We build CNC routers for joinery and sign shops and want our own air-cooled electrospindle with manual tool change.
It bolts to the Z carriage we already make and runs from the inverter already in the machine.

1. Duty: milling, drilling and engraving wood, plastics and aluminium. At least 0.55 kW at the shaft, continuously, at 10,000 rpm or more, in a 35 °C workshop.
2. Supply: three-phase inverter, 380 V, 100 to 200 Hz. Our cable ends in a standard 21 x 21 industrial plug with three poles and earth, held by a locking lever on the spindle's side.
3. Tools: the customers' own ER20 collets (ISO 15488) and M25 x 1.5 collet nuts, with shanks up to 13 mm. Nuts are tightened by hand with spanners, up to 80 N m, and none of that torque may pass through the bearings.
4. Cutting force at the shaft's tool end: 150 N across, and 150 N along the shaft towards the motor. Run-out in the empty socket at most 0.01 mm.
5. Carriage: a flat face 30 mm from the tool axis. Four M5 screws on 56 mm across by 100 mm along, entering 12 mm at most. Two 5 mm dowel pins, one round and one diamond-shaped, 5 mm proud, at diagonally opposite corners, each 15 mm inboard of a screw along the axis.
6. Size without collet nut: at most 290 mm long and 80 mm wide. Mass at most 4 kg, because the carriage drive is small.
7. The machine has no water and no compressed air. Dust and splashes are normal: IP54 for the motor with the plug on.
8. Away from the tool end, no opening within a finger's reach (80 mm) of a moving part may be wider than 6 mm.
9. Customers will not grease or oil bearings.
10. Volume 2,000 a year. Works cost at most 280 euros each, including bought parts.

# The design

**What the cutter and the inverter ask for**

I design for 650 W to have margin over 550 W. With two poles, 200 Hz gives 12,000 rpm, and about 7% slip leaves 11,150 rpm at full load. The torque is 650 / (2π × 11,150 / 60) = 0.56 N m. Four poles would stop at 6,000 rpm on this inverter, so two it is.

I expect 810 W drawn, so 160 W must leave as heat. The 150 N side force acts 70 mm in front of the body. With the front bearings centred 14 mm in front of the body and the rear one 146 mm behind its front face, the rear carries 150 × 56 / 160 = 53 N and the front 203 N.

**One shaft from fan to cutter**

A bought motor coupled to a separate spindle is the obvious alternative. It needs the same 70 mm nose and about 186 mm of motor and fan, plus some 40 mm for a second bearing support and 30 mm for a coupling. That makes 326 mm against the 290 allowed. I put the rotor directly on the tool shaft, between the bearings, and the spindle is 256 mm long.

**Getting 160 W out without water**

Plain fins fail. A 60 mm wide body with ten 10 mm fins on each side fills the 80 mm limit and offers about 0.10 m². In still air, at 10 W/m²K and without help from the carriage, it would run over 150 K above the room.

So a fan on the shaft's rear end drives air forward through closed channels around the stator. The channels total about 420 mm². Carrying 160 W with a 20 K rise takes 160 / (1.2 × 1,000 × 20) = 6.7 litres a second, or 16 m/s in the channels. The blade tips move at 29 m/s at full load. The air bypasses the motor room, which keeps most dust away from the winding.

**A body that is mostly its cross-section**

The axis height of 30 mm limits the stator: 55 mm across leaves a 2.3 mm floor. The channels run the full length, which suits an extrusion in aluminium 6063-T6. A die-casting tool at 30,000 euros would add 15 euros to each piece in the first year, about 5% of the whole cost limit. Steel would add about 1.2 kg and break the 4 kg limit.

The sawn profile is milled underneath to two feet, with a 0.2 mm hollow between them, so that the floor swollen by the stator does not touch the carriage. The bore steps down from 55.2 to 55 to 53.5 mm. Nose, stator and rear shield therefore share one line, bored from the front, and the last step stops the stator.

**Motor iron, copper and cage**

The stator is stamped from 0.35 mm electrical steel, 90 mm long, with 12 slots. Each slot holds 84 turns of 0.53 mm wire: 1.5 A / 0.22 mm² = 6.8 A/mm². Aramid liners and wedges insulate the slots.

The core is shrunk into the body, 0.08 mm tight. A body 65 K warmer loses 55 × 11.5e-6 × 65 = 0.04 mm of that. A cup-point set screw holds the core if the body overheats further.

The rotor has 16 copper bars, 2.5 mm thick, skewed by one stator slot and brazed into copper end rings. A cast aluminium cage would need a casting tool, and aluminium has about 1.6 times copper's resistivity. The rotor slots are oblong, so straight bars pass through the skewed stack.

The air gap is 0.25 mm. Taking the shaft as 16 mm thick throughout, the side force bows it by 8,400 × 160² / (15.6 × 210,000 × 3,217) = 0.02 mm.

**Holding the cutter still**

A matched pair of 7005 angular contact bearings, back to back, takes the side force and the thrust in both directions. Spacers ground to one length keep the pair's own preload, which I estimate at 90 N once fitted. At 12,000 rpm the pair's speed factor is 36 × 12,000 = 432,000, which suits grease for life.

Seating the pair in the aluminium body would save a piece. But with a 50 K rise a 47 mm aluminium seat outgrows the bearings by about 0.03 mm. The nose is therefore a separate C45 steel piece.

A second angular contact pair behind would cost more and would fight the shaft's growth. One sealed 6001 slides in the rear shield under a 40 N wave washer, and an O-ring stops its outer ring from creeping.

The shaft is 16MnCr5, case-hardened and ground. Its highest bending stress is in the 15 mm relief ahead of the rotor: 53 × 123.5 / 331 = 20 MPa. Flats 21 mm across take the second spanner, so collet torque stays out of the bearings.

**Keeping dust out of a turning joint**

A rubbing seal at 12,000 rpm heats and wears. Instead, the nut that clamps the front inner rings carries three steps that run in matching steps of the nose, with 0.2 mm of radial gap. A ground bore centres it. At the rear, the shield's wall leaves 0.2 mm around the shaft.

**Process and bought parts**

Nose, shaft, labyrinth nut and rings are turned, with the bearing faces and seats ground. Fan and cover are moulded in PA6-GF30, which needs draft and even walls. Bearings, rear lock nut, screws and the complete 21 x 21 connector are catalogue parts.

**Order of assembly**

1. Line and wind the stator, impregnate it, slide it into the hot body from the front, and tighten its set screw.
2. Lead the phase wires out through the grommet and fix the earth lug.
3. Braze the cage, then shrink core and balance rings on the shaft. Varnish the bars in their slots only after that heat, and grind the core true to the journals.
4. Fit the front bearings and spacers, then the nose. Screw the retainer in over the rotor, fit the labyrinth nut, the rear bearing and its lock nut, and balance in two planes.
5. Slide the rotor unit into the stator and screw down the nose.
6. Add shield, fan, cover, connector and label.

**Check against the brief**

1. Power, speed and continuous duty at 35 °C: designed for 650 W at 11,150 rpm; to be tested.
2. Supply and plug: met at 200 Hz, with two poles, and 1.5 A at 380 V on a standard 21 x 21 connector for 10 A and 400 V. Full torque at 100 Hz stays open.
3. Tools: met. ER20 socket, 13.5 mm shank bore, and 58 MPa of shear at 80 N m, counting only the 21 mm round within the flats; the steel yields in shear above 300 MPa.
4. Cutting force: the shaft bears it, at 20 MPa, or 60 with a notch factor of 3, against over 300 MPa of fatigue strength; bearing life: to be tested. Run-out: to be tested on finished shafts in their bearings.
5. Carriage: met. The feet lie 30 mm from the axis, with screws on 56 x 100 mm and 5 mm dowel holes, 7 mm deep, 15 mm inboard at opposite corners. The M5 threads are 10 mm long and open into the channels, so a 12 mm entry is free.
6. Size and mass: met, 256 of 290 mm long, 68.2 of 80 mm wide over the label, 3.5 of 4 kg.
7. No water or compressed air: met. IP54: to be tested.
8. Openings: met, the inlet slots are 4 mm wide, with 6 allowed. The wider air outlets in front are over 150 mm from the fan.
9. No greasing: none is asked of customers, as all bearings are greased for life. How long the grease lasts at running temperature isn't shown and has to be worked out from the makers' data.
10. Cost: not costed. The extruded body, single rear bearing and catalogue connector serve it, but parts and work at 2,000 a year must be added up against the 280 euros before release.

Some weak spots remain. The fan slows with the shaft, so full torque at 100 Hz gets about half the air. The torque that the winding stands there must be found in a heat test and set as the inverter's limit. There is no brake; the inverter ramps the shaft down. Changing the front bearings means taking the nose unit out.

**Clogged channels can overheat the winding**

The plug's three poles and earth leave no contacts for a temperature sensor, so the channels must be cleaned regularly. If that is forgotten, wood dust can stop the air and the winding can start a fire, while the inverter sees no excess current. Before release, the winding drawn below must get a thermal cut-out that opens the phases at its star point, needs no contact in the plug, does not reset by itself and is tested on the inverter's supply. This need is missed: the model below still lacks the cut-out.

Its type has to be worked out first. The inverter switches about 380 × √2 = 540 V of direct voltage, while small winding cut-outs are commonly rated for 250 V alternating. It must open at least two of the three phases, since with only one open the other two still carry current. Its trip temperature has to lie above the winding's in the continuous test and below the limit of the insulation. Its place at the end turns, and how it is reset or replaced inside the closed motor, are also open.

design.py (build123d, millimetres) builds the pieces and their assembly, and ends with product, the parts list, where each made piece names the folder of its shop programs. Its other words: bodies: what moves as one, the first standing still; joins: how the copies of a body hold; joints: a tree, each at 0 in the pose drawn; after: joints that move first; holds_by: the pair that keeps a setting, or hand, or load; flexible: thin and springy; order: each copy with the way it comes from, and how far; show: about six seconds of the product at work; stands: false if it is held, hung or bolted down; mounted: what a wall, door or bench holds; along: threaded on before the wire is fixed; part_of: the larger machine; in_place: wound, tied or threaded where it sits; yearly: how many are made in a year; spec: the ratings, loads, sizes and flows of such a product; harnesses: wires and cables with their ends, holds and runs, cut to length; tolerances: datums, sizes and fits that matter, by piece. Part 1 of 2:

FILE: design.py
import math

from build123d import *

# Pieces on the spindle's axis have it as their Z, with Y up. Stations (_AT, _END) count from the body's front face,
# but those within the shield, the cover and the connector from that piece's origin.

# Body
BODY_W, BODY_H, BODY_L = 68, 60, 155
PAD_W, PAD_H, PAD_BLEND = 39, 6, 2
AXIS_H = BODY_H / 2
PAD_TOP = AXIS_H + PAD_H  # over the axis
SPIGOT_D, BORE, SHIELD_D = 55.2, 55, 53.5  # H7 seats of nose, stator and shield; the stator goes in up to the last step
LEAD_IN, LEAD_IN_L = 53.7, 6.5  # eased at the rear mouth
SKIN, TUBE_D, CHANNEL_UP, CHANNEL_DOWN, CELL_W, CELL_H = 1.8, 59, 17, 20, 8.5, 4  # air channels beside the stator tube and in the upper corners
NOSE_SCREWS = [(-17.5, 27), (17.5, 27), (20, -24.5), (-20, -24.5)]
SHIELD_SCREWS = [(-19.5, 23.5), (19.5, 23.5), (19.5, -23.5), (-19.5, -23.5)]
PORTS = [(-28, 20.5), (28, 20.5), (28, -23.5), (-28, -23.5)]  # M4 for the cover
FOOT_STOCK, HOLLOW_W, HOLLOW = 0.5, 40, 0.2  # the underside is milled to two feet, clear of the floor that the stator swells
MOUNT_X, DOWEL_D, DOWEL_DEEP = 28, 5, 7
MOUNTS = [(s * MOUNT_X, z) for s in (-1, 1) for z in (27.5, 127.5)]  # M5 for the carriage, through the feet into the air channels
DOWELS = [(-MOUNT_X, 42.5), (MOUNT_X, 112.5)]  # H7, for the carriage's round and diamond pin
TAP_DRILL = {3: 2.5, 4: 3.3, 5: 4.2}
CLEAR = {3: 3.4, 4: 4.5}
NOSE_TAP, SHIELD_TAP, PORT_TAP, MOUNT_TAP = 10, 8, 12, AXIS_H - CHANNEL_DOWN  # thread depths
PILOT = 2  # drilled beyond the thread
PLUG_AT, PLUG_PITCH = 15, 30  # 21 x 21 bulkhead housing: two M3, 30 apart
LEAD_D, LEAD_AT, LEAD_WELL, LEAD_WELL_DEEP, EARTH = 8, 13.5, 14, 7, (6.5, 23)  # the well leaves a web for the grommet
PAD_TAP, TOOTHED_T, LUG_T = 7.5, 0.4, 0.8

# Bearings: a matched 7005 pair back to back in front, a sealed 6001 C3 behind, all greased for life
FRONT_BORE, FRONT_OD, FRONT_B, FRONT_BALL, FRONT_BALLS = 25, 47, 12, 6.38, 15
REAR_BORE, REAR_OD, REAR_B, REAR_RING, REAR_AT = 12, 28, 8, 17.1, 142
SPACER_L, INNER_SPACER, OUTER_SPACER = 4, (25.05, 31), (40, 46.95)  # ground together to one length, so the pair keeps its own preload: 38 N as sold, about 90 N on the journal
FRONT_AT = -2 * FRONT_B - SPACER_L
WAVE_OD, WAVE_ID, WAVE_T, WAVE_H = 27.6, 23, 0.3, 1.4  # 3.4 high when free: 40 N as fitted
LOCK_OD, LOCK_FACE, LOCK_B = 22, 17, 8
CORD, CORD_GROOVE, CORD_W = 1.5, 30.6, 2  # an O-ring keeps the sliding outer ring from creeping
JOURNAL_FIT = 0.002  # the bearings are picked by their marked bores to be so tight on the js4 journals
JOURNAL_BAND = [-0.005, 0.001]  # js4 in whole microns, from the size as drawn
JOURNALS = [[(d + JOURNAL_FIT) / 2, 0, z] for d, z in ((FRONT_BORE, FRONT_AT / 2), (REAR_BORE, REAR_AT + REAR_B / 2))]
ROTOR_FIT, STATOR_FIT, SLIP = 0.04, 0.08, 0.02  # on the diameter; the hot body takes 0.04 off the stator's fit

# Nose, labyrinth nut and retainer
NOSE_D, NOSE_AT, NOSE_BEVEL, FLANGE_T = 55, -37.5, 1.5, 10
FLANGE = [(22.5, 33), (31, 0), (24, -29.5)]  # corners of one side
FLANGE_R, FLANGE_SIDE_R = 5, 30
HEAD_D, HEAD_DEEP = 7.5, 4.5  # counterbore for M4, depth
SPIGOT_L, RETAINER_D, RETAINER_PITCH, RETAINER_BORE = 7, 50, 1, 29.8  # M50 x 1; the bore passes over the rotor
GAP, END_GAP, STEPS, STEP_L, HUB_D = 0.2, 0.4, (42, 37), 2.5, 32  # labyrinth: the bearings carry the shaft and nothing touches here
NUT_D, NUT_AT, NUT_ANGLE = 49, -41, 72
NUT_THREAD_L, NUT_RELIEF_L, NUT_BORE = 7, 2.5, 25.02  # behind its thread, a ground bore centres the nut on the journal
PIN_D, PIN_DEEP, NUT_PINS, RETAINER_PINS = 3, 3, 31, 39  # holes for a pin spanner

# Motor: two poles, 12 slots, 16 bars; 650 W at 380 V, 200 Hz, 1.5 A and 7% slip. Fuse and overload trip are the inverter's
CORE_AT, CORE_L, STATOR_BORE, AIR_GAP = 33, 90, 30, 0.25
SLOTS, TOOTH, SLOT_IN, SLOT_OUT, SLOT_MOUTH, SLOT_R = 12, 3, 15.8, 22.2, 2, 1
LINER_T, LINER_OUT, WEDGE_T, WEDGE_R, WEDGE_LAP = 0.2, 3, 0.25, 0.3, 2.5  # the wedge is a cap whose legs lap inside the liner's
COIL_ID, COIL_OD, COIL_L = 33.5, 48.5, 13
GRUB_AT, GRUB_L = 38, 8  # a cup point bites into the stator wherever it lies, and keeps it if the body overheats
ROTOR_D, ROTOR_BORE = STATOR_BORE - 2 * AIR_GAP, 16
BARS, BAR_D, BAR_CIRCLE, BAR_SLOT, BAR_SLIT = 16, 2.5, 24, 2.6, 0.8  # the cage: straight copper bars, brazed into two end rings
RING_ID, RING_OD, RING_L, RING_HOLE = 20.5, 29.3, 3, 2.75
SKEW = 360 / SLOTS  # of the bars: one stator slot
BALANCE_D, BALANCE_L, BALANCE_HUB, BALANCE_HUB_L, BALANCE_HOLES, WEIGHT_L = 28, 10.5, 19.5, 4.5, 8, 5  # a ring at each end of the core takes M3 set screws as weights
CORE_END, COIL_AT = CORE_AT + CORE_L, CORE_AT - LINER_OUT - COIL_L

# Shaft. ISO 15488 ER20 socket: mouth 20, 8 degrees a side, thread M25 x 1.5
TIP_AT, ER_THREAD, ER_PITCH, ER_THREAD_L, ER_MOUTH, ER_ANGLE = -70, 25, 1.5, 15, 20, 8
TOOL_BORE, TOOL_DEEP = 13.5, 42  # room for the cutter's shank
NECK_D, NECK_END, FLATS_AF, FLATS_AT, FLATS_L = 23, -42, 21, -51.5, 9
CREST = 0.08  # the 6g threads are cut this part of their pitch under size, and the bearings pass over them
SHOULDER_D, SHOULDER_L, SHOULDER_R, ROTOR_STOP, REAR_STOP = 29, 8, 0.5, 19, 15
FAN_AT, FAN_SEAT, FAN_AF, SHAFT_END, END_TAP = 161.5, 9, 8, 169.3, 11  # two flats drive the fan; its locked screw only keeps it on
CENTRE_D, CENTRE_BORE, CENTRE_DEEP = 6.7, 4.3, 3.2  # DIN 332-D M4 centre
ER_DEEP = (ER_MOUTH - TOOL_BORE) / 2 / math.tan(math.radians(ER_ANGLE))

# Rear shield and fan
SHIELD_T, SHIELD_WALL, SHIELD_POCKET, SHIELD_HOLE, LAND_D = 5.5, 2, 23, 11, 10.6  # the wall shuts the bearing's pocket, with a gap seal round the shaft
SHIELD_PLAY = 0.04  # in both its fits, of which the hard anodising takes 0.025
SHIELD, SHIELD_R = [(21.5, 27.1), (29, 0), (21.5, -27.1)], 3
FAN_D, FAN_L, FAN_HUB, FAN_HUB_L, FAN_WALL, FAN_PLAY, FAN_WASHER = 51, 18, 14, 8, 2, 0.05, 1.6
BLADES, BLADE_IN, BLADE_OUT, BLADE_T = 9, 12, 24.5, 1.8

# Fan cover
COVER_L, COVER_DOME, COVER_R, COVER_WALL, DRAFT = 31, 100, 2, 2, 1
COVER_H = BODY_H - 0.8  # clear of the carriage
BOSS_D, WELL_D, WELL_AT = 8, 7.6, 15
GRILLE, GRILLE_W, SPOKE = (9, 15), 4, 4  # the inlet stays well within the blades' tips

# Connector, 21 x 21 industrial insert; its origin is under the housing, between the two screws
GASKET_T, GASKET_FITTED = 1.2, 1
EAR_L, EAR_W, EAR_T = 28, 42, 2.5
HOUSING_W, HOUSING_H, HOUSING_FRONT, HOUSING_END = 24, 25.5, -13.5, 26
INSERT_W, INSERT_H, INSERT_AT, INSERT_L, INSERT_SCREW = 21, 13, 11, 28, 14
SEAL_L, SEAL_STRETCH, CONTACT_D, CONTACT_PITCH, BRACKET_T = 2.5, 0.4, 2.5, 8, 3
PIVOT, PEG_D, LEVER_W, LEVER_T = 19.5, 3, 28, 1.2
BRIDGE_AT, BRIDGE_L, BRIDGE_H, TAB_W, TAB_R = 14.5, 8, 16, 16, 5
TAB = [(1, 0), (5, 50), (6.5, 15)]  # the thumb tab's runs: length and slope
LEVER_RANGE = [-12, 95]

LABEL_L, LABEL_H, LABEL_T, LABEL_AT = 79, 44, 0.2, (114, 23)

UP = (Align.CENTER, Align.CENTER, Align.MIN)


def section(points):
    """Half the section of a round piece, from (diameter, z)."""
    return Face(Wire.make_polygon([(d / 2, 0, z) for d, z in points]))


def band(d0, d1, z0, z1):
    return section([(d0, z0), (d1, z0), (d1, z1), (d0, z1)])


def drilled(d, depth):
    """A blind hole with the drill's point, from z = 0 down."""
    return Solid.revolve(section([(0, 0), (d, 0), (d, -depth), (0, -depth - 0.18 * d)]), 360, Axis.Z)


def tapped(size, depth):
    return drilled(TAP_DRILL[size], depth + PILOT) + Solid.make_cylinder(size / 2, depth, Plane.XY.offset(-depth))


def flange_outline(side, corner):
    """A flange with bowed sides, which leave the air channels open."""
    with BuildSketch() as outline:
        Polygon(*side[::-1], *[(-x, y) for x, y in side], align=None)
        fillet([v for v in outline.vertices() if abs(v.Y) < 1], FLANGE_SIDE_R)
        fillet([v for v in outline.vertices() if abs(v.Y) > 20], corner)
    return outline.sketch


def body_section(bore):
    with BuildSketch() as channels:
        with Locations((0, (CHANNEL_UP - CHANNEL_DOWN) / 2)):
            Rectangle(BODY_W - 2 * SKIN, CHANNEL_UP + CHANNEL_DOWN)
        Circle(TUBE_D / 2, mode=Mode.SUBTRACT)
        with Locations((0, AXIS_H - SKIN - CELL_H / 2)), GridLocations(BODY_W - 2 * SKIN - CELL_W, 0, 2, 1):
            Rectangle(CELL_W, CELL_H)
        fillet([v for v in channels.vertices() if abs(v.Y) > 1], 1)
    with BuildSketch() as profile:
        with Locations((0, AXIS_H)):
            Rectangle(BODY_W, BODY_H + FOOT_STOCK, align=(Align.CENTER, Align.MAX))
            Rectangle(PAD_W, 2 * PAD_H)
        fillet(profile.vertices().sort_by_distance((0, 0))[2:], 1)
        fillet(profile.vertices().sort_by_distance((0, 0))[:2], PAD_BLEND)
        add(channels.sketch, mode=Mode.SUBTRACT)
        Circle(bore / 2, mode=Mode.SUBTRACT)
    return profile.sketch


def make_body():
    with BuildPart() as body:
        extrude(body_section(SHIELD_D), BODY_L)
        for bore in (SPIGOT_D, 0, CORE_AT - 1), (BORE, 0, CORE_END), (LEAD_IN, BODY_L - LEAD_IN_L, BODY_L):
            revolve(band(0, *bore), Axis.Z, mode=Mode.SUBTRACT)
        split(bisect_by=Plane.ZX.offset(-AXIS_H))
        with Locations((0, -AXIS_H)):
            Box(HOLLOW_W, 2 * HOLLOW, BODY_L, align=UP, mode=Mode.SUBTRACT)
        with Locations(*[Pos(x, y) * Rot(X=180) for x, y in NOSE_SCREWS]):
            add(tapped(4, NOSE_TAP), mode=Mode.SUBTRACT)
        with Locations(*[(x, y, BODY_L) for x, y in SHIELD_SCREWS]):
            add(tapped(3, SHIELD_TAP), mode=Mode.SUBTRACT)
        with Locations(*[(x, y, BODY_L) for x, y in PORTS]):
            add(tapped(4, PORT_TAP), mode=Mode.SUBTRACT)
        with Locations(*[Pos(x, -AXIS_H, z) * Rot(X=90) for x, z in MOUNTS]):
            Hole(2.5, MOUNT_TAP + 1)
        with Locations(*[Pos(x, -AXIS_H, z) * Rot(X=90) for x, z in DOWELS]):
            add(drilled(DOWEL_D, DOWEL_DEEP), mode=Mode.SUBTRACT)
        with Locations(*[Pos(s * PLUG_PITCH / 2, PAD_TOP, PLUG_AT) * Rot(X=-90) for s in (-1, 1)]):
            add(tapped(3, PAD_TAP), mode=Mode.SUBTRACT)
        with Locations(Pos(EARTH[0], PAD_TOP, EARTH[1]) * Rot(X=-90)):
            Hole(1.5, 2 * PAD_H)
        with Locations(Pos(0, PAD_TOP, GRUB_AT) * Rot(X=-90)):
            Hole(2, 2 * PAD_H)
        with Locations(Pos(0, PAD_TOP, LEAD_AT) * Rot(X=-90)):
            CounterBoreHole(LEAD_D / 2, LEAD_WELL / 2, LEAD_WELL_DEEP, 2 * PAD_H)
    return body.part


NOSE_FRONT = [(NOSE_D - 2 * NOSE_BEVEL, NOSE_AT), (NOSE_D, NOSE_AT + NOSE_BEVEL), (NOSE_D, -FLANGE_T)]
NOSE_SPIGOT = [(SPIGOT_D - 1, SPIGOT_L), (SPIGOT_D - SLIP, SPIGOT_L - 1), (SPIGOT_D - SLIP, 0)]
MAZE = [(d, (k + end) * STEP_L) for k, d in enumerate((*STEPS, HUB_D)) for end in (0, 1)][:-1]
NOSE_MAZE = [*[(d + 2 * GAP, NOSE_AT + z) for d, z in MAZE], (HUB_D + 2 * GAP, FRONT_AT - 0.5)]
NOSE_SEAT = [(FRONT_OD, -0.5), (FRONT_OD, FRONT_AT), (FRONT_OD - 5, FRONT_AT), (FRONT_OD - 6, FRONT_AT - 0.5)]
NOSE_RELIEF, SEAT_RELIEF = (RETAINER_D + 0.2, -0.5, 1.5), (FRONT_OD + 0.4, FRONT_AT, FRONT_AT + 2)


def make_nose():
    with BuildPart() as nose:
        extrude(flange_outline(FLANGE, FLANGE_R), -FLANGE_T)
        revolve(section([(0, NOSE_AT), *NOSE_FRONT, *NOSE_SPIGOT[::-1], (0, SPIGOT_L)]), Axis.Z)
        room = [(0, NOSE_AT), *NOSE_MAZE, *NOSE_SEAT[::-1], (RETAINER_D, -0.5), (RETAINER_D, SPIGOT_L), (0, SPIGOT_L)]
        revolve(section(room), Axis.Z, mode=Mode.SUBTRACT)
        for relief in NOSE_RELIEF, SEAT_RELIEF:
            revolve(band(FRONT_OD, *relief), Axis.Z, mode=Mode.SUBTRACT)
        with Locations(*[Pos(x, y, -FLANGE_T) * Rot(X=180) for x, y in NOSE_SCREWS]):
            CounterBoreHole(CLEAR[4] / 2, HEAD_D / 2, HEAD_DEEP, FLANGE_T)
    return nose.part


NUT_L, NUT_DISC = FRONT_AT - NUT_AT, NOSE_AT - END_GAP - NUT_AT
NUT_FRONT = [(NUT_D - 1.6, 0), (NUT_D, 0.8), (NUT_D, NUT_DISC)]
NUT_BACK = [*[(d, NUT_DISC + z) for d, z in MAZE], (HUB_D, NUT_L - 0.5), (HUB_D - 1, NUT_L)]
NUT_RELIEF = (ER_THREAD + 0.5, NUT_THREAD_L, NUT_THREAD_L + NUT_RELIEF_L)


def make_labyrinth_nut():
    with BuildPart() as nut:
        revolve(section([(ER_THREAD, 0), *NUT_FRONT, *NUT_BACK, (ER_THREAD, NUT_L)]), Axis.Z)
        for bore in NUT_RELIEF, (NUT_BORE, NUT_THREAD_L, NUT_L):
            revolve(band(0, *bore), Axis.Z, mode=Mode.SUBTRACT)
        with PolarLocations(NUT_PINS / 2, 2):
            add(drilled(PIN_D, PIN_DEEP), rotation=(180, 0, 0), mode=Mode.SUBTRACT)
    return nut.part


RETAINER_OUT = [(FRONT_OD - 0.5, 0), (FRONT_OD - 0.5, 1), (RETAINER_D - 1.5, 1), (RETAINER_D, 1.8), (RETAINER_D, SPIGOT_L - 0.8), (RETAINER_D - 1.5, SPIGOT_L)]
RETAINER_IN = [(FRONT_OD - 5, 0), (FRONT_OD - 6.4, 0.7), (RETAINER_BORE, 0.7), (RETAINER_BORE, SPIGOT_L)]


def make_retainer():
    with BuildPart() as ring:
        revolve(section(RETAINER_OUT + RETAINER_IN[::-1]), Axis.Z)
        with Locations((0, 0, SPIGOT_L)), PolarLocations(RETAINER_PINS / 2, 2):
            add(drilled(PIN_D, PIN_DEEP), mode=Mode.SUBTRACT)
    return ring.part


def spacer(bore, outside):
    with BuildPart() as ring:
        revolve(band(bore, outside, 0, SPACER_L), Axis.Z)
    return ring.part


def make_inner_spacer():
    return spacer(*INNER_SPACER)


def make_outer_spacer():
    return spacer(*OUTER_SPACER)


LOCK_AT = REAR_AT + REAR_B
LOCK_END, SEAT_AT, SEAT_END = LOCK_AT + LOCK_B, CORE_AT - BALANCE_L, CORE_END + BALANCE_L
SHAFT_RELIEFS = [(NECK_D - 0.2, NUT_AT + NUT_RELIEF[1], NUT_AT + NUT_RELIEF[2]), (FRONT_BORE - 0.5, -2.5, 0), (ROTOR_BORE - 1, SEAT_AT, SEAT_AT + 2.5),
                 (REAR_BORE - 1, REAR_AT, REAR_AT + 2.5), (REAR_BORE - 1.4, LOCK_AT - 0.5, LOCK_AT + 1.5)]


def shaft_front(stock=0, under=0):
    """From the tip to the shoulder; stock is left on the diameters that are ground, and the threads' crests lie under size."""
    thread_end, crest, journal, (_, relief, journal_at) = TIP_AT + ER_THREAD_L, ER_THREAD - under * ER_PITCH, FRONT_BORE + JOURNAL_FIT + stock, SHAFT_RELIEFS[0]
    return [(NECK_D, TIP_AT), (crest, TIP_AT + 1), (crest, thread_end - 1), (NECK_D, thread_end), (NECK_D, NECK_END), (crest, NECK_END + 1),
            (crest, relief + 1), (journal, journal_at), (journal, -stock / 5), (SHOULDER_D, -stock / 5)]


def shaft_rear(stock=0, under=0):
    """From the fan end to the shoulder."""
    crest, journal, seat = REAR_BORE - under, REAR_BORE + JOURNAL_FIT + stock, ROTOR_BORE + ROTOR_FIT + stock
    return [(FAN_SEAT - 0.6, SHAFT_END), (FAN_SEAT, SHAFT_END - 0.3), (FAN_SEAT, FAN_AT), (LAND_D, FAN_AT), (LAND_D, LOCK_END), (crest, LOCK_END - 0.6), (crest, LOCK_AT + 1),
            (journal, LOCK_AT), (journal, REAR_AT), (REAR_STOP, REAR_AT), (REAR_STOP, SEAT_END + 2), (seat, SEAT_END), (seat, SEAT_AT), (ROTOR_STOP, SEAT_AT),
            (ROTOR_STOP, SHOULDER_L + 5), (SHOULDER_D, SHOULDER_L)]


def make_shaft():
    with BuildPart() as shaft:
        revolve(section([(0, TIP_AT), *shaft_front(), *shaft_rear()[::-1], (0, SHAFT_END)]), Axis.Z)
        for d, z0, z1 in SHAFT_RELIEFS:
            revolve(band(d, SHOULDER_D, z0, z1), Axis.Z, mode=Mode.SUBTRACT)
        for z in 0, SEAT_AT, REAR_AT:
            fillet(shaft.edges().filter_by(GeomType.CIRCLE).filter_by_position(Axis.Z, z - 0.1, z + 0.1).sort_by(SortBy.RADIUS)[0], SHOULDER_R)
        with Locations((0, 0, TIP_AT)):
            Cone(ER_MOUTH / 2, TOOL_BORE / 2, ER_DEEP, align=UP, mode=Mode.SUBTRACT)
            add(drilled(TOOL_BORE, TOOL_DEEP), rotation=(180, 0, 0), mode=Mode.SUBTRACT)
        for across, start, length in (FLATS_AF, FLATS_AT, FLATS_L), (FAN_AF, FAN_AT, SHAFT_END - FAN_AT):
            with Locations((0, across / 2 + 2, start), (0, -across / 2 - 2, start)):
                Box(NECK_D, 4, length, align=UP, mode=Mode.SUBTRACT)
        with Locations((0, 0, SHAFT_END)):
            add(tapped(4, END_TAP), mode=Mode.SUBTRACT)
            CounterSinkHole(CENTRE_BORE / 2, CENTRE_D / 2, CENTRE_DEEP, 60)
    return shaft.part


def slot_half(radius):
    """Half the width of a slot between parallel teeth."""
    return radius * math.tan(math.pi / SLOTS) - TOOTH / 2 / math.cos(math.pi / SLOTS)


def slot(start, inset=0, fold=0):
    """A slot along +X from the radius start, inside a lining of the thickness inset; fold rounds its inner corners."""
    end, side = SLOT_OUT - inset, inset / math.cos(math.pi / SLOTS)
    with BuildSketch() as room:
        Polygon(*[(r, s * (slot_half(r) - side)) for r, s in ((start, -1), (end, -1), (end, 1), (start, 1))], align=None)
        fillet(room.vertices().group_by(Axis.X)[-1], SLOT_R - inset)
        if fold:
            fillet(room.vertices().group_by(Axis.X)[0], fold)
    return room.sketch


def make_stator_core():
    with BuildPart() as core:
        with BuildSketch():
            Circle((BORE + STATOR_FIT) / 2)
            Circle(STATOR_BORE / 2, mode=Mode.SUBTRACT)
            with PolarLocations(0, SLOTS):
                add(slot(SLOT_IN), mode=Mode.SUBTRACT)
            with PolarLocations(SLOT_IN, SLOTS):
                Rectangle(3, SLOT_MOUTH, mode=Mode.SUBTRACT)
        extrude(amount=CORE_L)
    return core.part


LINER_L = CORE_L + 2 * LINER_OUT


def make_slot_liner():
    with BuildPart() as liner:
        with BuildSketch():
            add(slot(SLOT_IN))
            add(slot(SLOT_IN, LINER_T), mode=Mode.SUBTRACT)
        extrude(amount=LINER_L)
    return liner.part


def make_slot_wedge():
    with BuildPart() as wedge:
        with BuildSketch():
            add(slot(SLOT_IN, LINER_T, WEDGE_R + WEDGE_T))
            add(slot(SLOT_IN + WEDGE_T, LINER_T + WEDGE_T, WEDGE_R), mode=Mode.SUBTRACT)
            split(bisect_by=Plane.YZ.offset(SLOT_IN + WEDGE_LAP), keep=Keep.BOTTOM)
        extrude(amount=LINER_L)
    return wedge.part


def make_winding():  # six coils in star with their phase separators and lacing, drawn as the room that they fill
    side = slot(SLOT_IN + WEDGE_T, LINER_T + WEDGE_T, WEDGE_R) + slot(SLOT_IN + WEDGE_LAP, LINER_T)
    with BuildPart() as winding:
        with BuildSketch(), PolarLocations(0, SLOTS):
            add(side)
        extrude(amount=LINER_L)
        with BuildSketch(Plane.XZ):  # end turns
            with Locations(*[((COIL_ID + COIL_OD) / 4, z) for z in (-COIL_L / 2, LINER_L + COIL_L / 2)]):
                Rectangle((COIL_OD - COIL_ID) / 2, COIL_L)
            fillet([v for v in vertices() if not -1 < v.Y < LINER_L + 1], 3)
        revolve(axis=Axis.Z)
    return winding.part


BAR_L, BAR_LEAN = CORE_L + 2 * RING_L, BAR_CIRCLE * math.tan(math.radians(SKEW / 2)) / CORE_L
RING_HOLES = [place * Pos(Y=BAR_LEAN * (CORE_L + RING_L) / 2) for place in PolarLocations(BAR_CIRCLE / 2, BARS)]


def make_rotor_core(stock=0):
    inner, outer = BAR_CIRCLE / 2, BAR_CIRCLE / 2 / math.cos(math.radians(SKEW / 2))  # a straight bar lies further out at the ends of its skewed slot
    with BuildSketch() as sheet:
        Circle((ROTOR_D + stock) / 2)
        with PolarLocations((inner + outer) / 2, BARS):
            SlotCenterToCenter(outer - inner, BAR_SLOT, mode=Mode.SUBTRACT)
            Rectangle(ROTOR_D / 4, BAR_SLIT, align=(Align.MIN, Align.CENTER), mode=Mode.SUBTRACT)
    with BuildPart() as core:
        add(Solid.extrude_linear_with_rotation(sheet.face(), (0, 0, 0), (0, 0, CORE_L), SKEW))
        Hole((ROTOR_BORE - stock) / 2)
    return core.part


def make_cage_bar():
    with BuildPart() as bar:
        Cylinder(BAR_D / 2, BAR_L)
    return bar.part


def make_end_ring():
    with BuildPart() as ring:
        revolve(band(RING_ID, RING_OD, 0, RING_L), Axis.Z)
        with Locations(*RING_HOLES):
            Hole(RING_HOLE / 2)
    return ring.part


BALANCE_BORE, WEIGHT_AT = ROTOR_BORE, (BALANCE_HUB_L + BALANCE_L) / 2  # reamed H7 for the rotor's s6 seat
BALANCE_OUT = [(BALANCE_HUB, 0), (BALANCE_HUB, BALANCE_HUB_L), (BALANCE_D, BALANCE_HUB_L), (BALANCE_D, BALANCE_L)]


def make_balance_ring():
    with BuildPart() as ring:
        revolve(section([(BALANCE_BORE, 0), *BALANCE_OUT, (BALANCE_BORE, BALANCE_L)]), Axis.Z)
        with PolarLocations(BALANCE_D / 2, BALANCE_HOLES), Locations(Pos(Z=WEIGHT_AT) * Rot(Y=90)):
            Hole(1.5, (BALANCE_D - ROTOR_BORE) / 2 + 1)
    return ring.part


SHIELD_AT = REAR_AT - BODY_L
CORD_AT, SPRING_END = SHIELD_AT + REAR_B / 2, SHIELD_AT + REAR_B + WAVE_H
SHIELD_OUT = [(SHIELD_D - 1, SHIELD_AT), (SHIELD_D - SHIELD_PLAY, SHIELD_AT + 0.7), (SHIELD_D - SHIELD_PLAY, 0)]
SHIELD_IN = [(REAR_OD + 1, SHIELD_AT), (REAR_OD + SHIELD_PLAY, SHIELD_AT + 0.5), (REAR_OD + SHIELD_PLAY, SPRING_END), (SHIELD_POCKET, SPRING_END),
             (SHIELD_POCKET, SHIELD_T - SHIELD_WALL), (SHIELD_HOLE, SHIELD_T - SHIELD_WALL), (SHIELD_HOLE, SHIELD_T)]
SHIELD_GROOVE = (CORD_GROOVE, CORD_AT - CORD_W / 2, CORD_AT + CORD_W / 2)


def make_rear_shield():
    with BuildPart() as shield:
        extrude(flange_outline(SHIELD, SHIELD_R), SHIELD_T)
        revolve(section([(0, SHIELD_AT), *SHIELD_OUT, (0, 0)]), Axis.Z)
        revolve(section([(0, SHIELD_AT), *SHIELD_IN, (0, SHIELD_T)]), Axis.Z, mode=Mode.SUBTRACT)
        revolve(band(0, *SHIELD_GROOVE), Axis.Z, mode=Mode.SUBTRACT)
        with Locations(*[(x, y, SHIELD_T) for x, y in SHIELD_SCREWS]):
            Hole(CLEAR[3] / 2, SHIELD_T)
    return shield.part


def make_fan():
    with BuildPart() as fan:
        for d, high in (FAN_D, FAN_WALL), (FAN_HUB, FAN_HUB_L):
            extrude(Face(Wire.make_circle(d / 2)), high, taper=DRAFT)
        with BuildSketch(Plane.XY.offset(FAN_WALL)), PolarLocations((BLADE_IN + BLADE_OUT) / 2, BLADES):
            Rectangle(BLADE_OUT - BLADE_IN, BLADE_T)
        extrude(amount=FAN_L - FAN_WALL, taper=DRAFT)
        fillet([e for w in fan.faces().filter_by(Plane.XY).sort_by(Axis.Z)[1].inner_wires() for e in w.edges()], 0.5)
        with BuildSketch():
            Circle((FAN_SEAT + FAN_PLAY) / 2)
            Rectangle(FAN_HUB, FAN_AF + FAN_PLAY, mode=Mode.INTERSECT)
        extrude(amount=FAN_HUB_L, mode=Mode.SUBTRACT)
    return fan.part


def cover_form(wall):
    """The cover's outside, or what lies a wall within it."""
    with BuildPart() as form:
        with BuildSketch():
            RectangleRounded(BODY_W - 2 * wall, COVER_H - 2 * wall, COVER_R)
        extrude(amount=COVER_L + 1, taper=DRAFT)
        with Locations((0, 0, COVER_L - COVER_DOME)):
            Sphere(COVER_DOME - wall, rotation=(90, -90, 0), mode=Mode.INTERSECT)
        fillet(form.faces().sort_by(Axis.Z)[-1].outer_wire().edges(), 1)
    return form.part


def cover_room():
    with BuildPart() as room:
        add(cover_form(COVER_WALL))
        for start, d in (0, BOSS_D), (WELL_AT - 3, WELL_D + 3):  # screw bosses, run into the side walls and the lower corners
            with BuildSketch(Plane.XY.offset(start)):
                with Locations(*[(x + math.copysign(d / 2, x), y) for x, y in PORTS if y > 0]):
                    SlotCenterToCenter(d, d)
                with Locations(*[(x + math.copysign(d / 2, x), y - d / 2) for x, y in PORTS if y < 0]):
                    RectangleRounded(2 * d, 2 * d, d / 2)
            extrude(amount=COVER_L, taper=-DRAFT, mode=Mode.SUBTRACT)
    return room.part


def make_fan_cover():
    with BuildPart() as cover:
        add(cover_form(0))
        add(cover_room(), mode=Mode.SUBTRACT)
        with BuildSketch(Plane.XY.offset(WELL_AT)), Locations(*PORTS):
            Circle(WELL_D / 2)
        extrude(amount=COVER_L, taper=-DRAFT, mode=Mode.SUBTRACT)
        with Locations(*PORTS):
            Cone(CLEAR[4] / 2, CLEAR[4] / 2 + 0.15, WELL_AT, align=UP, mode=Mode.SUBTRACT)
        with BuildSketch(Plane.XY.offset(WELL_AT)):  # air inlet
            for r in GRILLE[::-1]:
                Circle(r + GRILLE_W / 2)
                Circle(r - GRILLE_W / 2, mode=Mode.SUBTRACT)
            with PolarLocations(0, 2, 45, 180):
                Rectangle(BODY_W, SPOKE, mode=Mode.SUBTRACT)
        extrude(amount=COVER_L, mode=Mode.SUBTRACT)
    return cover.part


def make_label():
    with BuildPart() as label:
        with BuildSketch():
            RectangleRounded(LABEL_L, LABEL_H, 1)
        extrude(amount=LABEL_T)
    return label.part


# Bought: the connector
MATING = Plane.YZ.shift_origin((0, 0, INSERT_H))
FLOOR_HOLE = (23, 20)


def ears():
    with BuildSketch() as plate:
        side = [(EAR_L / 2, HOUSING_W / 2), (0, EAR_W / 2), (-EAR_L / 2, HOUSING_W / 2)]
        Polygon(*side, *[(-x, -y) for x, y in side], align=None)
        fillet(plate.vertices(), 3)
        RectangleRounded(*FLOOR_HOLE, 2, mode=Mode.SUBTRACT)
        with GridLocations(0, PLUG_PITCH, 1, 2):
            Circle(CLEAR[3] / 2, mode=Mode.SUBTRACT)
    return plate.sketch


def make_gasket():
    with BuildPart() as gasket:
        extrude(ears(), GASKET_T)
    return gasket.part


def make_connector_housing():
    with BuildPart() as housing:
        with Locations((HOUSING_FRONT, 0, 1)):
            Box(HOUSING_END - HOUSING_FRONT, HOUSING_W, HOUSING_H - 1, align=(Align.MIN, Align.CENTER, Align.MIN))
        fillet(housing.edges().filter_by(Axis.Y).group_by(Axis.X)[0].sort_by(Axis.Z)[-1], 4)
        fillet([e for e in housing.edges() if abs(e.center().Y) > 1 and e.center().Z > 2 and e.center().X < HOUSING_END - 1], 2)
        extrude(ears(), EAR_T)
        with BuildSketch(MATING.offset(HOUSING_END)):
            RectangleRounded(INSERT_W, INSERT_W, 2)
        extrude(amount=-FLOOR_HOLE[0] / 2 - HOUSING_END, mode=Mode.SUBTRACT)
        with BuildSketch():
            RectangleRounded(*FLOOR_HOLE, 2)
        extrude(amount=INSERT_H, mode=Mode.SUBTRACT)
        with Locations((INSERT_SCREW, 0, HOUSING_H)):
            CounterBoreHole(1.6, 3, 1.2, 3)
        with Locations(*[Pos(PIVOT, s * HOUSING_W / 2, INSERT_H) * Rot(X=-90 * s) for s in (-1, 1)]):  # pegs for the lever
            Cylinder(PEG_D / 2, (LEVER_W - HOUSING_W) / 2 + 0.6, align=UP)
            Cylinder(PEG_D, (LEVER_W - HOUSING_W) / 2 - LEVER_T, align=UP)
    return housing.part


def make_locking_lever():
    back, top = BRIDGE_AT + BRIDGE_L, BRIDGE_H - LEVER_T
    with BuildPart() as lever:
        with BuildSketch(Plane.XZ.offset(LEVER_W / 2)):
            with BuildLine():  # sprung arm, and the hook that takes the plug's peg
                ThreePointArc((-2.5, 2.5), (-2.5, -2.5), (2.5, -2.5))
                ThreePointArc((2.5, -2.5), (8, 1), (BRIDGE_AT, 2.5))
                Polyline((BRIDGE_AT, 2.5), (BRIDGE_AT + 1, 0), (BRIDGE_AT + 1, -8.5), (BRIDGE_AT + 3.5, -8.5), (back, 0), (back, top - 1), (BRIDGE_AT, top - 1), (BRIDGE_AT, 9.5))
                ThreePointArc((BRIDGE_AT, 9.5), (5.5, 8), (-2.5, 2.5))
            make_face()
            Circle(PEG_D / 2 + 0.05, mode=Mode.SUBTRACT)
        extrude(amount=-LEVER_T)
        with BuildSketch(Plane.XZ.offset(LEVER_W / 2)):  # stiffening bead
            SlotArc(Edge.make_three_point_arc((3.5, 2.8), (9, 5.2), (BRIDGE_AT + 1, 6)), 2)
        extrude(amount=0.5)
        mirror(about=Plane.XZ)
        with BuildSketch(Plane.YZ.offset(BRIDGE_AT)):
            RectangleRounded(LEVER_W, 2 * BRIDGE_H, LEVER_T + 1)
            RectangleRounded(LEVER_W - 2 * LEVER_T, 2 * top, 1, mode=Mode.SUBTRACT)
            split(bisect_by=Plane.ZX.offset(top - 1))
        extrude(amount=BRIDGE_L)
        bends = [Vector(back, top + LEVER_T / 2)]
        for length, slope in TAB:
            bends.append(bends[-1] + Vector(length, 0).rotate(Axis.Z, slope))
        with BuildSketch(Plane.XZ):  # cranked thumb tab
            with BuildLine():
                FilletPolyline(*bends, radius=1.5)
            trace(line_width=LEVER_T)
        extrude(amount=TAB_W / 2, both=True)
        fillet([e for e in lever.edges() if e.center().X > bends[-1].X - 1 and e.length < 2], TAB_R)
    return lever.part


def make_connector_seal():
    with BuildPart() as seal:
        with BuildSketch(MATING.offset(HOUSING_END)):
            RectangleRounded(HOUSING_W, HOUSING_W, 3)
            RectangleRounded(INSERT_W - SEAL_STRETCH, INSERT_W - SEAL_STRETCH, 2, mode=Mode.SUBTRACT)
        extrude(amount=SEAL_L)
    return seal.part


def make_connector_insert():
    with BuildPart() as insert:
        with BuildSketch(MATING.offset(INSERT_AT)):
            RectangleRounded(INSERT_W, INSERT_W, 2)
        extrude(amount=INSERT_L)
        pin = make_contact_pin()
        with Locations(MATING.offset(INSERT_AT)), GridLocations(CONTACT_PITCH, CONTACT_PITCH, 2, 2):
            add(pin, mode=Mode.SUBTRACT)
        add(make_earth_contact(), mode=Mode.SUBTRACT)
        with BuildSketch(MATING.offset(INSERT_AT + INSERT_L)):  # shroud round the pins
            RectangleRounded(INSERT_W - 3, INSERT_W - 3, 1)
        extrude(amount=-10, mode=Mode.SUBTRACT)
        with Locations((INSERT_SCREW, 0, INSERT_H + INSERT_W / 2)):
            Hole(1.6, 6)
    return insert.part


def make_contact_pin():
    with BuildPart() as pin:
        Cylinder(CONTACT_D / 2, INSERT_L - 1.5, align=UP)
        fillet(pin.edges().sort_by(Axis.Z)[-1], 1)
        revolve(band(0, CONTACT_D + 1.5, 8, 14), Axis.Z)  # retaining collar
    return pin.part


def make_earth_contact():  # the insert's screw draws its bracket against the bare inside of the housing
    pin, top, off = make_contact_pin(), INSERT_W / 2, CONTACT_PITCH / 2
    with BuildPart() as contact:
        with Locations(MATING.offset(INSERT_AT).location * Pos(off, off)):
            add(pin)
        with BuildSketch(MATING.offset(INSERT_SCREW)):
            Polygon((off - 1, off), (off + 1, off), (off + 1, top), (-2.5, top), (-2.5, top - BRACKET_T), (off - 1, top - BRACKET_T), align=None)
        extrude(amount=2.5, both=True)
        with Locations((INSERT_SCREW, 0, INSERT_H + top)):
            Hole(1.5, BRACKET_T)
    return contact.part


# Bought: bearings and fasteners
def make_front_outer_ring():
    mean = (FRONT_BORE + FRONT_OD) / 2
    back, front = mean + 0.4 * FRONT_BALL, mean + 0.94 * FRONT_BALL
    with BuildPart() as ring:
        revolve(section([(back, 0), (FRONT_OD, 0), (FRONT_OD, FRONT_B), (front, FRONT_B), (front, FRONT_B / 2), (back, FRONT_B / 2)]), Axis.Z)
        chamfer(ring.edges().filter_by(GeomType.CIRCLE).group_by(SortBy.RADIUS)[-1], 0.6)
        with Locations((0, 0, FRONT_B / 2)):
            Torus(mean / 2, 0.52 * FRONT_BALL, mode=Mode.SUBTRACT)
    return ring.part


def make_front_inner_ring():  # with the balls and their cage
    mean = (FRONT_BORE + FRONT_OD) / 2
    with BuildPart() as ring:
        revolve(band(FRONT_BORE, mean - 0.6 * FRONT_BALL, 0, FRONT_B), Axis.Z)
        chamfer(ring.edges().filter_by(GeomType.CIRCLE).group_by(SortBy.RADIUS)[0], 0.6)
        revolve(band(mean - 1.5, mean + 1.5, 1, FRONT_B - 1), Axis.Z)  # cage
        with Locations((0, 0, FRONT_B / 2)), PolarLocations(mean / 2, FRONT_BALLS):
            Sphere(FRONT_BALL / 2)
    return ring.part


def make_rear_inner_ring():
    with BuildPart() as ring:
        revolve(band(REAR_BORE, REAR_RING, 0, REAR_B), Axis.Z)
        revolve(band(REAR_RING, REAR_RING + 2, REAR_B / 2 - 1, REAR_B / 2 + 1), Axis.Z)
    return ring.part


def make_rear_outer_ring():
    with BuildPart() as ring:
        revolve(band(REAR_RING + 0.1, REAR_OD, 0, REAR_B), Axis.Z)
        revolve(band(REAR_RING, REAR_RING + 2.1, REAR_B / 2 - 1.02, REAR_B / 2 + 1.02), Axis.Z, mode=Mode.SUBTRACT)
        chamfer(ring.edges().filter_by(GeomType.CIRCLE).group_by(SortBy.RADIUS)[-1], 0.3)
    return ring.part


def make_wave_washer():
    wave, turns = (WAVE_H - WAVE_T) / 2, [math.radians(a) for a in range(0, 360, 10)]
    rims = [Edge.make_spline([(d / 2 * math.cos(a), d / 2 * math.sin(a), wave + wave * math.cos(3 * a)) for a in turns], periodic=True) for d in (WAVE_ID, WAVE_OD)]
    with BuildPart() as washer:
        extrude(Face.make_surface_from_curves(*rims), WAVE_T, dir=(0, 0, 1))
    return washer.part


def make_lock_nut():
    with BuildPart() as nut:
        Cylinder(LOCK_OD / 2, LOCK_B, align=UP)
        chamfer(nut.edges().group_by(Axis.Z)[0], (LOCK_OD - LOCK_FACE) / 2)
        Hole(REAR_BORE / 2)
        with PolarLocations(LOCK_OD / 2, 3, 60):
            Box(4, 3, LOCK_B, align=UP, mode=Mode.SUBTRACT)
        with Locations((0, 0, 0.6 * LOCK_B)), PolarLocations(LOCK_OD / 2, 3):  # locking screws
            Cylinder(2, 2, rotation=(0, 90, 0), mode=Mode.SUBTRACT)
    return nut.part


def cap_screw(d, length):
    head, key = {3: (5.5, 2.5), 4: (7, 3)}[d]
    with BuildPart() as screw:
        revolve(section([(0, -length), (0.76 * d, -length), (d, 0.12 * d - length), (d, 0), (head, 0), (head, 0.9 * d), (0.9 * head, d), (0, d)]), Axis.Z)
        with BuildSketch(Plane.XY.offset(d)):
            RegularPolygon(key / 2, 6, major_radius=False)
        extrude(amount=-0.55 * d, mode=Mode.SUBTRACT)
    return screw.part


def pan_screw(length, head=5.6, high=2.4):
    with BuildPart() as screw:
        revolve(section([(0, -length), (2.3, -length), (3, 0.35 - length), (3, 0), (head, 0), (head, high), (0, high)]), Axis.Z)
        fillet(screw.edges().sort_by(Axis.Z)[-1], high / 2)
        with Locations((0, 0, high)), PolarLocations(0, 2, 0, 180):
            Box(3, 0.7, 1.2 * high, mode=Mode.SUBTRACT)
    return screw.part


def make_fan_washer():
    with BuildPart() as washer:
        revolve(band(4.3, 12, 0, FAN_WASHER), Axis.Z)
    return washer.part


def make_earth_washer():
    with BuildPart() as washer:
        revolve(band(3.2, 6, 0, TOOTHED_T), Axis.Z)
        with PolarLocations(3, 9):
            Box(1.6, 0.6, 1, mode=Mode.SUBTRACT)
    return washer.part


def make_grommet():
    with BuildPart() as grommet:
        revolve(band(5, 12, -3.3, 1.8), Axis.Z)
        fillet(grommet.edges().filter_by(GeomType.CIRCLE), 0.6)
        revolve(band(LEAD_D, 12, -1.5, 0), Axis.Z, mode=Mode.SUBTRACT)
    return grommet.part


def make_o_ring():
    with BuildPart() as ring:
        Torus((REAR_OD + CORD) / 2, CORD / 2)
    return ring.part


def set_screw(d, length):
    with BuildPart() as screw:
        revolve(section([(0, -length), (0.76 * d, -length), (d, 0.12 * d - length), (d, 0), (0, 0)]), Axis.Z)
        with BuildSketch():
            RegularPolygon(d / 4, 6, major_radius=False)
        extrude(amount=-2, mode=Mode.SUBTRACT)
    return screw.part


def at(station, x=0, y=0):
    """A place on or beside the axis, with Z toward the fan."""
    return Plane.YZ.shift_origin((0, 0, AXIS_H)).location * Pos(x, y, station)

TOP = AXIS_H + PAD_TOP
PLUG = Pos(PLUG_AT, 0, TOP + GASKET_FITTED)
PLUG_Z = TOP + GASKET_FITTED + INSERT_H
CONTACTS = [(PLUG_AT + INSERT_AT, y * CONTACT_PITCH / 2, PLUG_Z + z * CONTACT_PITCH / 2) for y, z in ((-1, 1), (-1, -1), (1, -1), (1, 1))]  # U, V, W, earth
FLIP = Rot(X=180)
CAGE = [at(CORE_AT + CORE_L / 2) * place * Rot(X=-math.degrees(math.atan(BAR_LEAN))) for place in PolarLocations(BAR_CIRCLE / 2, BARS)]

if __name__ == "__main__":
    liner, wedge, pin, outer, inner = make_slot_liner(), make_slot_wedge(), make_contact_pin(), make_front_outer_ring(), make_front_inner_ring()
    nose_screw, shield_screw, cover_screw, plug_screw = cap_screw(4, 14), cap_screw(3, 12), cap_screw(4, 25), pan_screw(10)
    bar, end_ring, ring, weight, toothed = make_cage_bar(), make_end_ring(), make_balance_ring(), set_screw(3, WEIGHT_L), make_earth_washer()
    slots = [at(CORE_AT - LINER_OUT) * Rot(Z=360 / SLOTS * k) for k in range(SLOTS)]
    pair = [at(FRONT_AT + FRONT_B) * FLIP, at(-FRONT_B)]
    planes = [at(CORE_AT) * FLIP, at(CORE_END)]
    ear_holes = [PLUG * Pos(0, s * PLUG_PITCH / 2, EAR_T) for s in (-1, 1)]
    assembly = Compound(children=[
        at(0) * make_body(),  # Body-1
        at(CORE_AT) * make_stator_core(),  # Stator core-1
        Pos(GRUB_AT, 0, AXIS_H + (BORE + STATOR_FIT) / 2 + GRUB_L) * set_screw(4, GRUB_L),  # Stator screw-1
        *[place * liner for place in slots],  # Slot liner
        *[place * wedge for place in slots],  # Slot wedge
        slots[0] * make_winding(),  # Winding-1
        at(0) * make_nose(),  # Nose-1
        *[place * outer for place in pair],  # Front outer ring
        *[place * inner for place in pair],  # Front inner ring
        at(FRONT_AT + FRONT_B) * make_outer_spacer(),  # Outer spacer-1
        at(FRONT_AT + FRONT_B) * make_inner_spacer(),  # Inner spacer-1
        at(0) * make_retainer(),  # Retainer-1
        at(0) * make_shaft(),  # Shaft-1
        at(NUT_AT) * Rot(Z=NUT_ANGLE) * make_labyrinth_nut(),  # Labyrinth nut-1
        at(CORE_AT) * Rot(Z=-SKEW / 2) * make_rotor_core(),  # Rotor core-1
        *[place * bar for place in CAGE],  # Cage bar
        *[place * end_ring for place in planes],  # End ring
        *[place * ring for place in planes],  # Balance ring
        *[Pos(x, 0, AXIS_H) * Rot(X=a) * Pos(Z=(ROTOR_BORE + ROTOR_FIT) / 2 + WEIGHT_L) * weight for a in (0, 180) for x in (CORE_AT - WEIGHT_AT, CORE_END + WEIGHT_AT)],  # Balance screw
        at(REAR_AT) * make_rear_inner_ring(),  # Rear inner ring-1
        at(REAR_AT) * make_rear_outer_ring(),  # Rear outer ring-1
        at(LOCK_AT) * make_lock_nut(),  # Lock nut-1
        at(LOCK_AT) * make_wave_washer(),  # Wave washer-1
        at(BODY_L) * make_rear_shield(),  # Rear shield-1
        at(BODY_L + CORD_AT) * make_o_ring(),  # O-ring-1
        at(FAN_AT) * make_fan(),  # Fan-1
        at(FAN_AT + FAN_HUB_L) * make_fan_washer(),  # Fan washer-1
        at(FAN_AT + FAN_HUB_L + FAN_WASHER) * cap_screw(4, 10),  # Fan screw-1
        at(BODY_L) * make_fan_cover(),  # Fan cover-1
        *[at(HEAD_DEEP - FLANGE_T, x, y) * FLIP * nose_screw for x, y in NOSE_SCREWS],  # Nose screw
        *[at(BODY_L + SHIELD_T, x, y) * shield_screw for x, y in SHIELD_SCREWS],  # Shield screw
        *[at(BODY_L + WELL_AT, x, y) * cover_screw for x, y in PORTS],  # Cover screw
        Pos(LEAD_AT, 0, TOP - LEAD_WELL_DEEP) * make_grommet(),  # Grommet-1
        *[place * toothed for place in (Pos(EARTH[1], EARTH[0], TOP), *ear_holes)],  # Earth washer
        Pos(EARTH[1], EARTH[0], TOP + TOOTHED_T + LUG_T) * pan_screw(6),  # Earth screw-1
        Pos(PLUG_AT, 0, TOP) * make_gasket(),  # Gasket-1
        PLUG * make_connector_housing(),  # Connector housing-1
        PLUG * Pos(PIVOT, 0, INSERT_H) * make_locking_lever(),  # Locking lever-1
        PLUG * make_connector_seal(),  # Connector seal-1
        PLUG * make_connector_insert(),  # Connector insert-1
        *[Pos(place) * Rot(Y=90) * pin for place in CONTACTS[:3]],  # Contact pin
        PLUG * make_earth_contact(),  # Earth contact-1
        PLUG * Pos(INSERT_SCREW, 0, HOUSING_H - 1.2) * pan_screw(6, 5, 1.4),  # Insert screw-1
        *[place * Pos(Z=TOOTHED_T) * plug_screw for place in ear_holes],  # Connector screw
        Pos(LABEL_AT[0], -BODY_W / 2, LABEL_AT[1]) * Rot(X=90) * make_label(),  # Label-1
    ])


def copies(name, count):
    return [f"{name}-{k + 1}" for k in range(count)]


def made(name, material, finish, **more):
    return {name: {"folder": name.lower().replace(" ", "_"), "material": material, "finish": finish, **more}}


def thread(male, d, pitch, z0, z1, x=0):
    return {"male": male, "d": d, "pitch": pitch, "from": [x, 0, z0], "to": [x, 0, z1]}


def put(names, way, travel):
    return {"put": [names] if isinstance(names, str) else names, "from": way, "travel": travel}


FRONT, BACK, ABOVE = [-1, 0, 0], [1, 0, 0], [0, 0, 1]
BEARING = "angular contact bearing 7005, 25 x 47 x 12, 15 deg, P4, of a matched pair DB with light preload"
REAR_BEARING = "deep groove ball bearing 6001-2RZ, 12 x 28 x 8, P5, C3, FKM seals, grease for 150 C"
HOUSING = "angled bulkhead housing 21 x 21 with locking lever"
INSERT = "male insert 21 x 21, 3 poles and earth, 400 V 10 A, screw terminals"
LINERS, WEDGES, PINS = copies("Slot liner", SLOTS), copies("Slot wedge", SLOTS), [*copies("Contact pin", 3), "Earth contact-1"]
CAGE_BARS, WEIGHTS = copies("Cage bar", BARS), copies("Balance screw", 4)

product = {
    "name": "Air-cooled electrospindle, 0.65 kW, ER20",
    "yearly": 2000,
    "part_of": "CNC router",
    "stands": False,
    "mounted": ["Body-1"],
    "pieces": {
        **made("Body", "aluminium 6063-T6", "anodised aluminium"),
        **made("Nose", "steel C45", "blackened steel", threads=[thread(False, RETAINER_D, RETAINER_PITCH, NOSE_RELIEF[2], SPIGOT_L)]),
        **made("Labyrinth nut", "steel C45", "blackened steel", threads=[thread(False, ER_THREAD, ER_PITCH, 0, NUT_THREAD_L)]),
        **made("Retainer", "steel C45", "blackened steel", threads=[thread(True, RETAINER_D, RETAINER_PITCH, 1, SPIGOT_L)]),
        **made("Inner spacer", "steel C45", "ground steel"),
        **made("Outer spacer", "steel C45", "ground steel"),
        **made("Shaft", "case-hardening steel 16MnCr5", "ground steel", threads=[
            thread(True, ER_THREAD, ER_PITCH, TIP_AT, TIP_AT + ER_THREAD_L), thread(True, ER_THREAD, ER_PITCH, NECK_END, NUT_AT + NUT_THREAD_L), thread(True, REAR_BORE, 1, LOCK_AT + 1.5, LOCK_END)]),
        **made("Stator core", "electrical steel M270-35A", "grey steel"),
        **made("Slot liner", "aramid paper", "cream plastic"),
        **made("Slot wedge", "aramid paper", "cream plastic"),
        **made("Winding", "copper winding", "copper"),
        **made("Rotor core", "electrical steel M270-35A", "grey steel"),
        **made("Cage bar", "copper ETP", "copper"),
        **made("End ring", "copper ETP", "copper"),
        **made("Balance ring", "steel C45", "blackened steel"),
        **made("Rear shield", "aluminium 6061-T6", "anodised aluminium"),
        **made("Fan", "PA6-GF30", "black plastic"),
        **made("Fan cover", "PA6-GF30", "black plastic"),
        **made("Label", "polyester film", "#6e6e6a plastic"),
        "Front outer ring": {"bought": BEARING, "material": "bearing steel 100Cr6", "finish": "ground steel", "grams": 35},
        "Front inner ring": {"bought": BEARING, "material": "bearing steel 100Cr6", "finish": "ground steel", "grams": 43},
        "Rear outer ring": {"bought": REAR_BEARING, "material": "bearing steel 100Cr6", "finish": "ground steel", "grams": 13},
        "Rear inner ring": {"bought": REAR_BEARING, "material": "bearing steel 100Cr6", "finish": "ground steel", "grams": 9},
        "O-ring": {"bought": "ORING 28x1.5", "material": "rubber FKM"},
        "Balance screw": {"bought": "ISO4026 M3x5"},
        "Wave washer": {"bought": "wave spring washer for bearing 6001, 27.6 x 23 x 0.3, 40 N", "material": "spring steel", "finish": "bright steel", "grams": 0.4, "flexible": True},
        "Lock nut": {"bought": "precision lock nut M12 x 1, 22 x 8, radial screws", "material": "alloy steel 42CrMo4", "finish": "blackened steel", "grams": 16,
                     "threads": [thread(False, REAR_BORE, 1, 0, LOCK_B)]},
        "Fan washer": {"bought": "heavy washer DIN 7349 M4, 12 x 1.6, zinc steel", "material": "mild steel S235", "finish": "zinc steel", "grams": 1.2},
        "Fan screw": {"bought": "ISO4762 M4x10"},
        "Nose screw": {"bought": "ISO4762 M4x14", "finish": "blackened steel"},
        "Shield screw": {"bought": "ISO4762 M3x12"},
        "Cover screw": {"bought": "ISO4762 M4x25", "finish": "blackened steel"},
        "Stator screw": {"bought": "set screw ISO 4029 M4x8, cup point", "material": "bolt steel 23MnB4", "finish": "blackened steel", "grams": 0.6, "threads": [thread(True, 4, 0.7, 0, -GRUB_L)]},
        "Grommet": {"bought": "silicone grommet for an 8 mm hole, 8 x 5, 1.5 mm panel, 180 C", "material": "silicone", "finish": "black rubber", "grams": 0.5},
        "Earth washer": {"bought": "toothed lock washer DIN 6798 A 3.2", "material": "spring steel", "finish": "zinc steel", "grams": 0.05},
        "Earth screw": {"bought": "ISO7045 M3x6"},
        "Connector screw": {"bought": "ISO7045 M3x10", "finish": "blackened steel"},
        "Gasket": {"bought": "flange gasket for bulkhead housing 21 x 21", "material": "rubber NBR", "finish": "black rubber", "grams": 0.6},
        "Connector housing": {"bought": HOUSING, "material": "zinc", "finish": "#8e8c88 paint", "grams": 45},
        "Locking lever": {"bought": HOUSING, "material": "steel DC01", "finish": "zinc steel", "grams": 9},
        "Connector seal": {"bought": "hood seal for insert 21 x 21", "material": "rubber NBR", "finish": "black rubber", "grams": 0.4},
        "Connector insert": {"bought": INSERT, "material": "PC V0", "finish": "white plastic", "grams": 10},
        "Earth contact": {"bought": INSERT, "material": "brass C360", "finish": "silver", "grams": 2,
                          "threads": [thread(False, 3, 0.5, INSERT_H + INSERT_W / 2 - BRACKET_T, INSERT_H + INSERT_W / 2, INSERT_SCREW)]},
        "Contact pin": {"bought": INSERT, "material": "brass C360", "finish": "silver", "grams": 1},
        "Insert screw": {"bought": "sealing screw M3x6 for insert 21 x 21", "material": "mild steel S235", "finish": "zinc steel", "grams": 0.5, "threads": [thread(True, 3, 0.5, 0, -6)]},
    },
    "bodies": {
        "frame": ["Body-1"],
        "rotor": ["Shaft-1", "Labyrinth nut-1", *copies("Front inner ring", 2), "Inner spacer-1", "Rotor core-1", "Rear inner ring-1", "Lock nut-1", "Fan-1", "Fan washer-1", "Fan screw-1",
                  *CAGE_BARS, *copies("End ring", 2), *copies("Balance ring", 2), *WEIGHTS],
        "lever": ["Locking lever-1"],
    },
    "joins": [
        ["Stator core-1", "Body-1", "press"], *[[hub, "Shaft-1", "press"] for hub in ("Rotor core-1", *copies("Balance ring", 2))],  # all are shrunk hot, not pressed cold
        *[[bar, ring, "solder"] for bar in CAGE_BARS for ring in copies("End ring", 2)],  # silver braze
        *[[bar, "Rotor core-1", "glue"] for bar in CAGE_BARS],  # varnish, once the core is shrunk on and cold
        ["Label-1", "Body-1", "glue"],
        *[[ring, "Shaft-1", "press"] for ring in (*copies("Front inner ring", 2), "Rear inner ring-1")],
        *[[strip, other, "glue"] for strip in LINERS + WEDGES for other in ("Stator core-1", "Winding-1")],  # impregnating varnish
        ["Connector seal-1", "Connector insert-1", "press"], ["Grommet-1", "Body-1", "snap"],
        ["Retainer-1", "Nose-1", "glue"], ["Labyrinth nut-1", "Shaft-1", "glue"], ["Fan screw-1", "Shaft-1", "glue"], ["Stator screw-1", "Body-1", "glue"],  # thread locker
        *[[screw, ring, "glue"] for screw, ring in zip(WEIGHTS, 2 * copies("Balance ring", 2))],  # thread locker
        *[[screw, "Body-1", "glue"] for name in ("Nose", "Shield", "Cover") for screw in copies(f"{name} screw", 4)],  # thread locker
    ],
    "joints": [
        {"name": "spin", "type": "hinge", "on": "frame", "moves": "rotor", "at": [0, 0, AXIS_H], "axis": FRONT},
        {"name": "latch", "type": "hinge", "on": "frame", "moves": "lever", "at": [PLUG_AT + PIVOT, 0, PLUG_Z], "axis": [0, -1, 0], "range": LEVER_RANGE,
         "holds_by": ["Locking lever-1", "Connector housing-1"]},  # its sprung arms rub on the housing, and in use latch over the pegs of the machine's plug
    ],
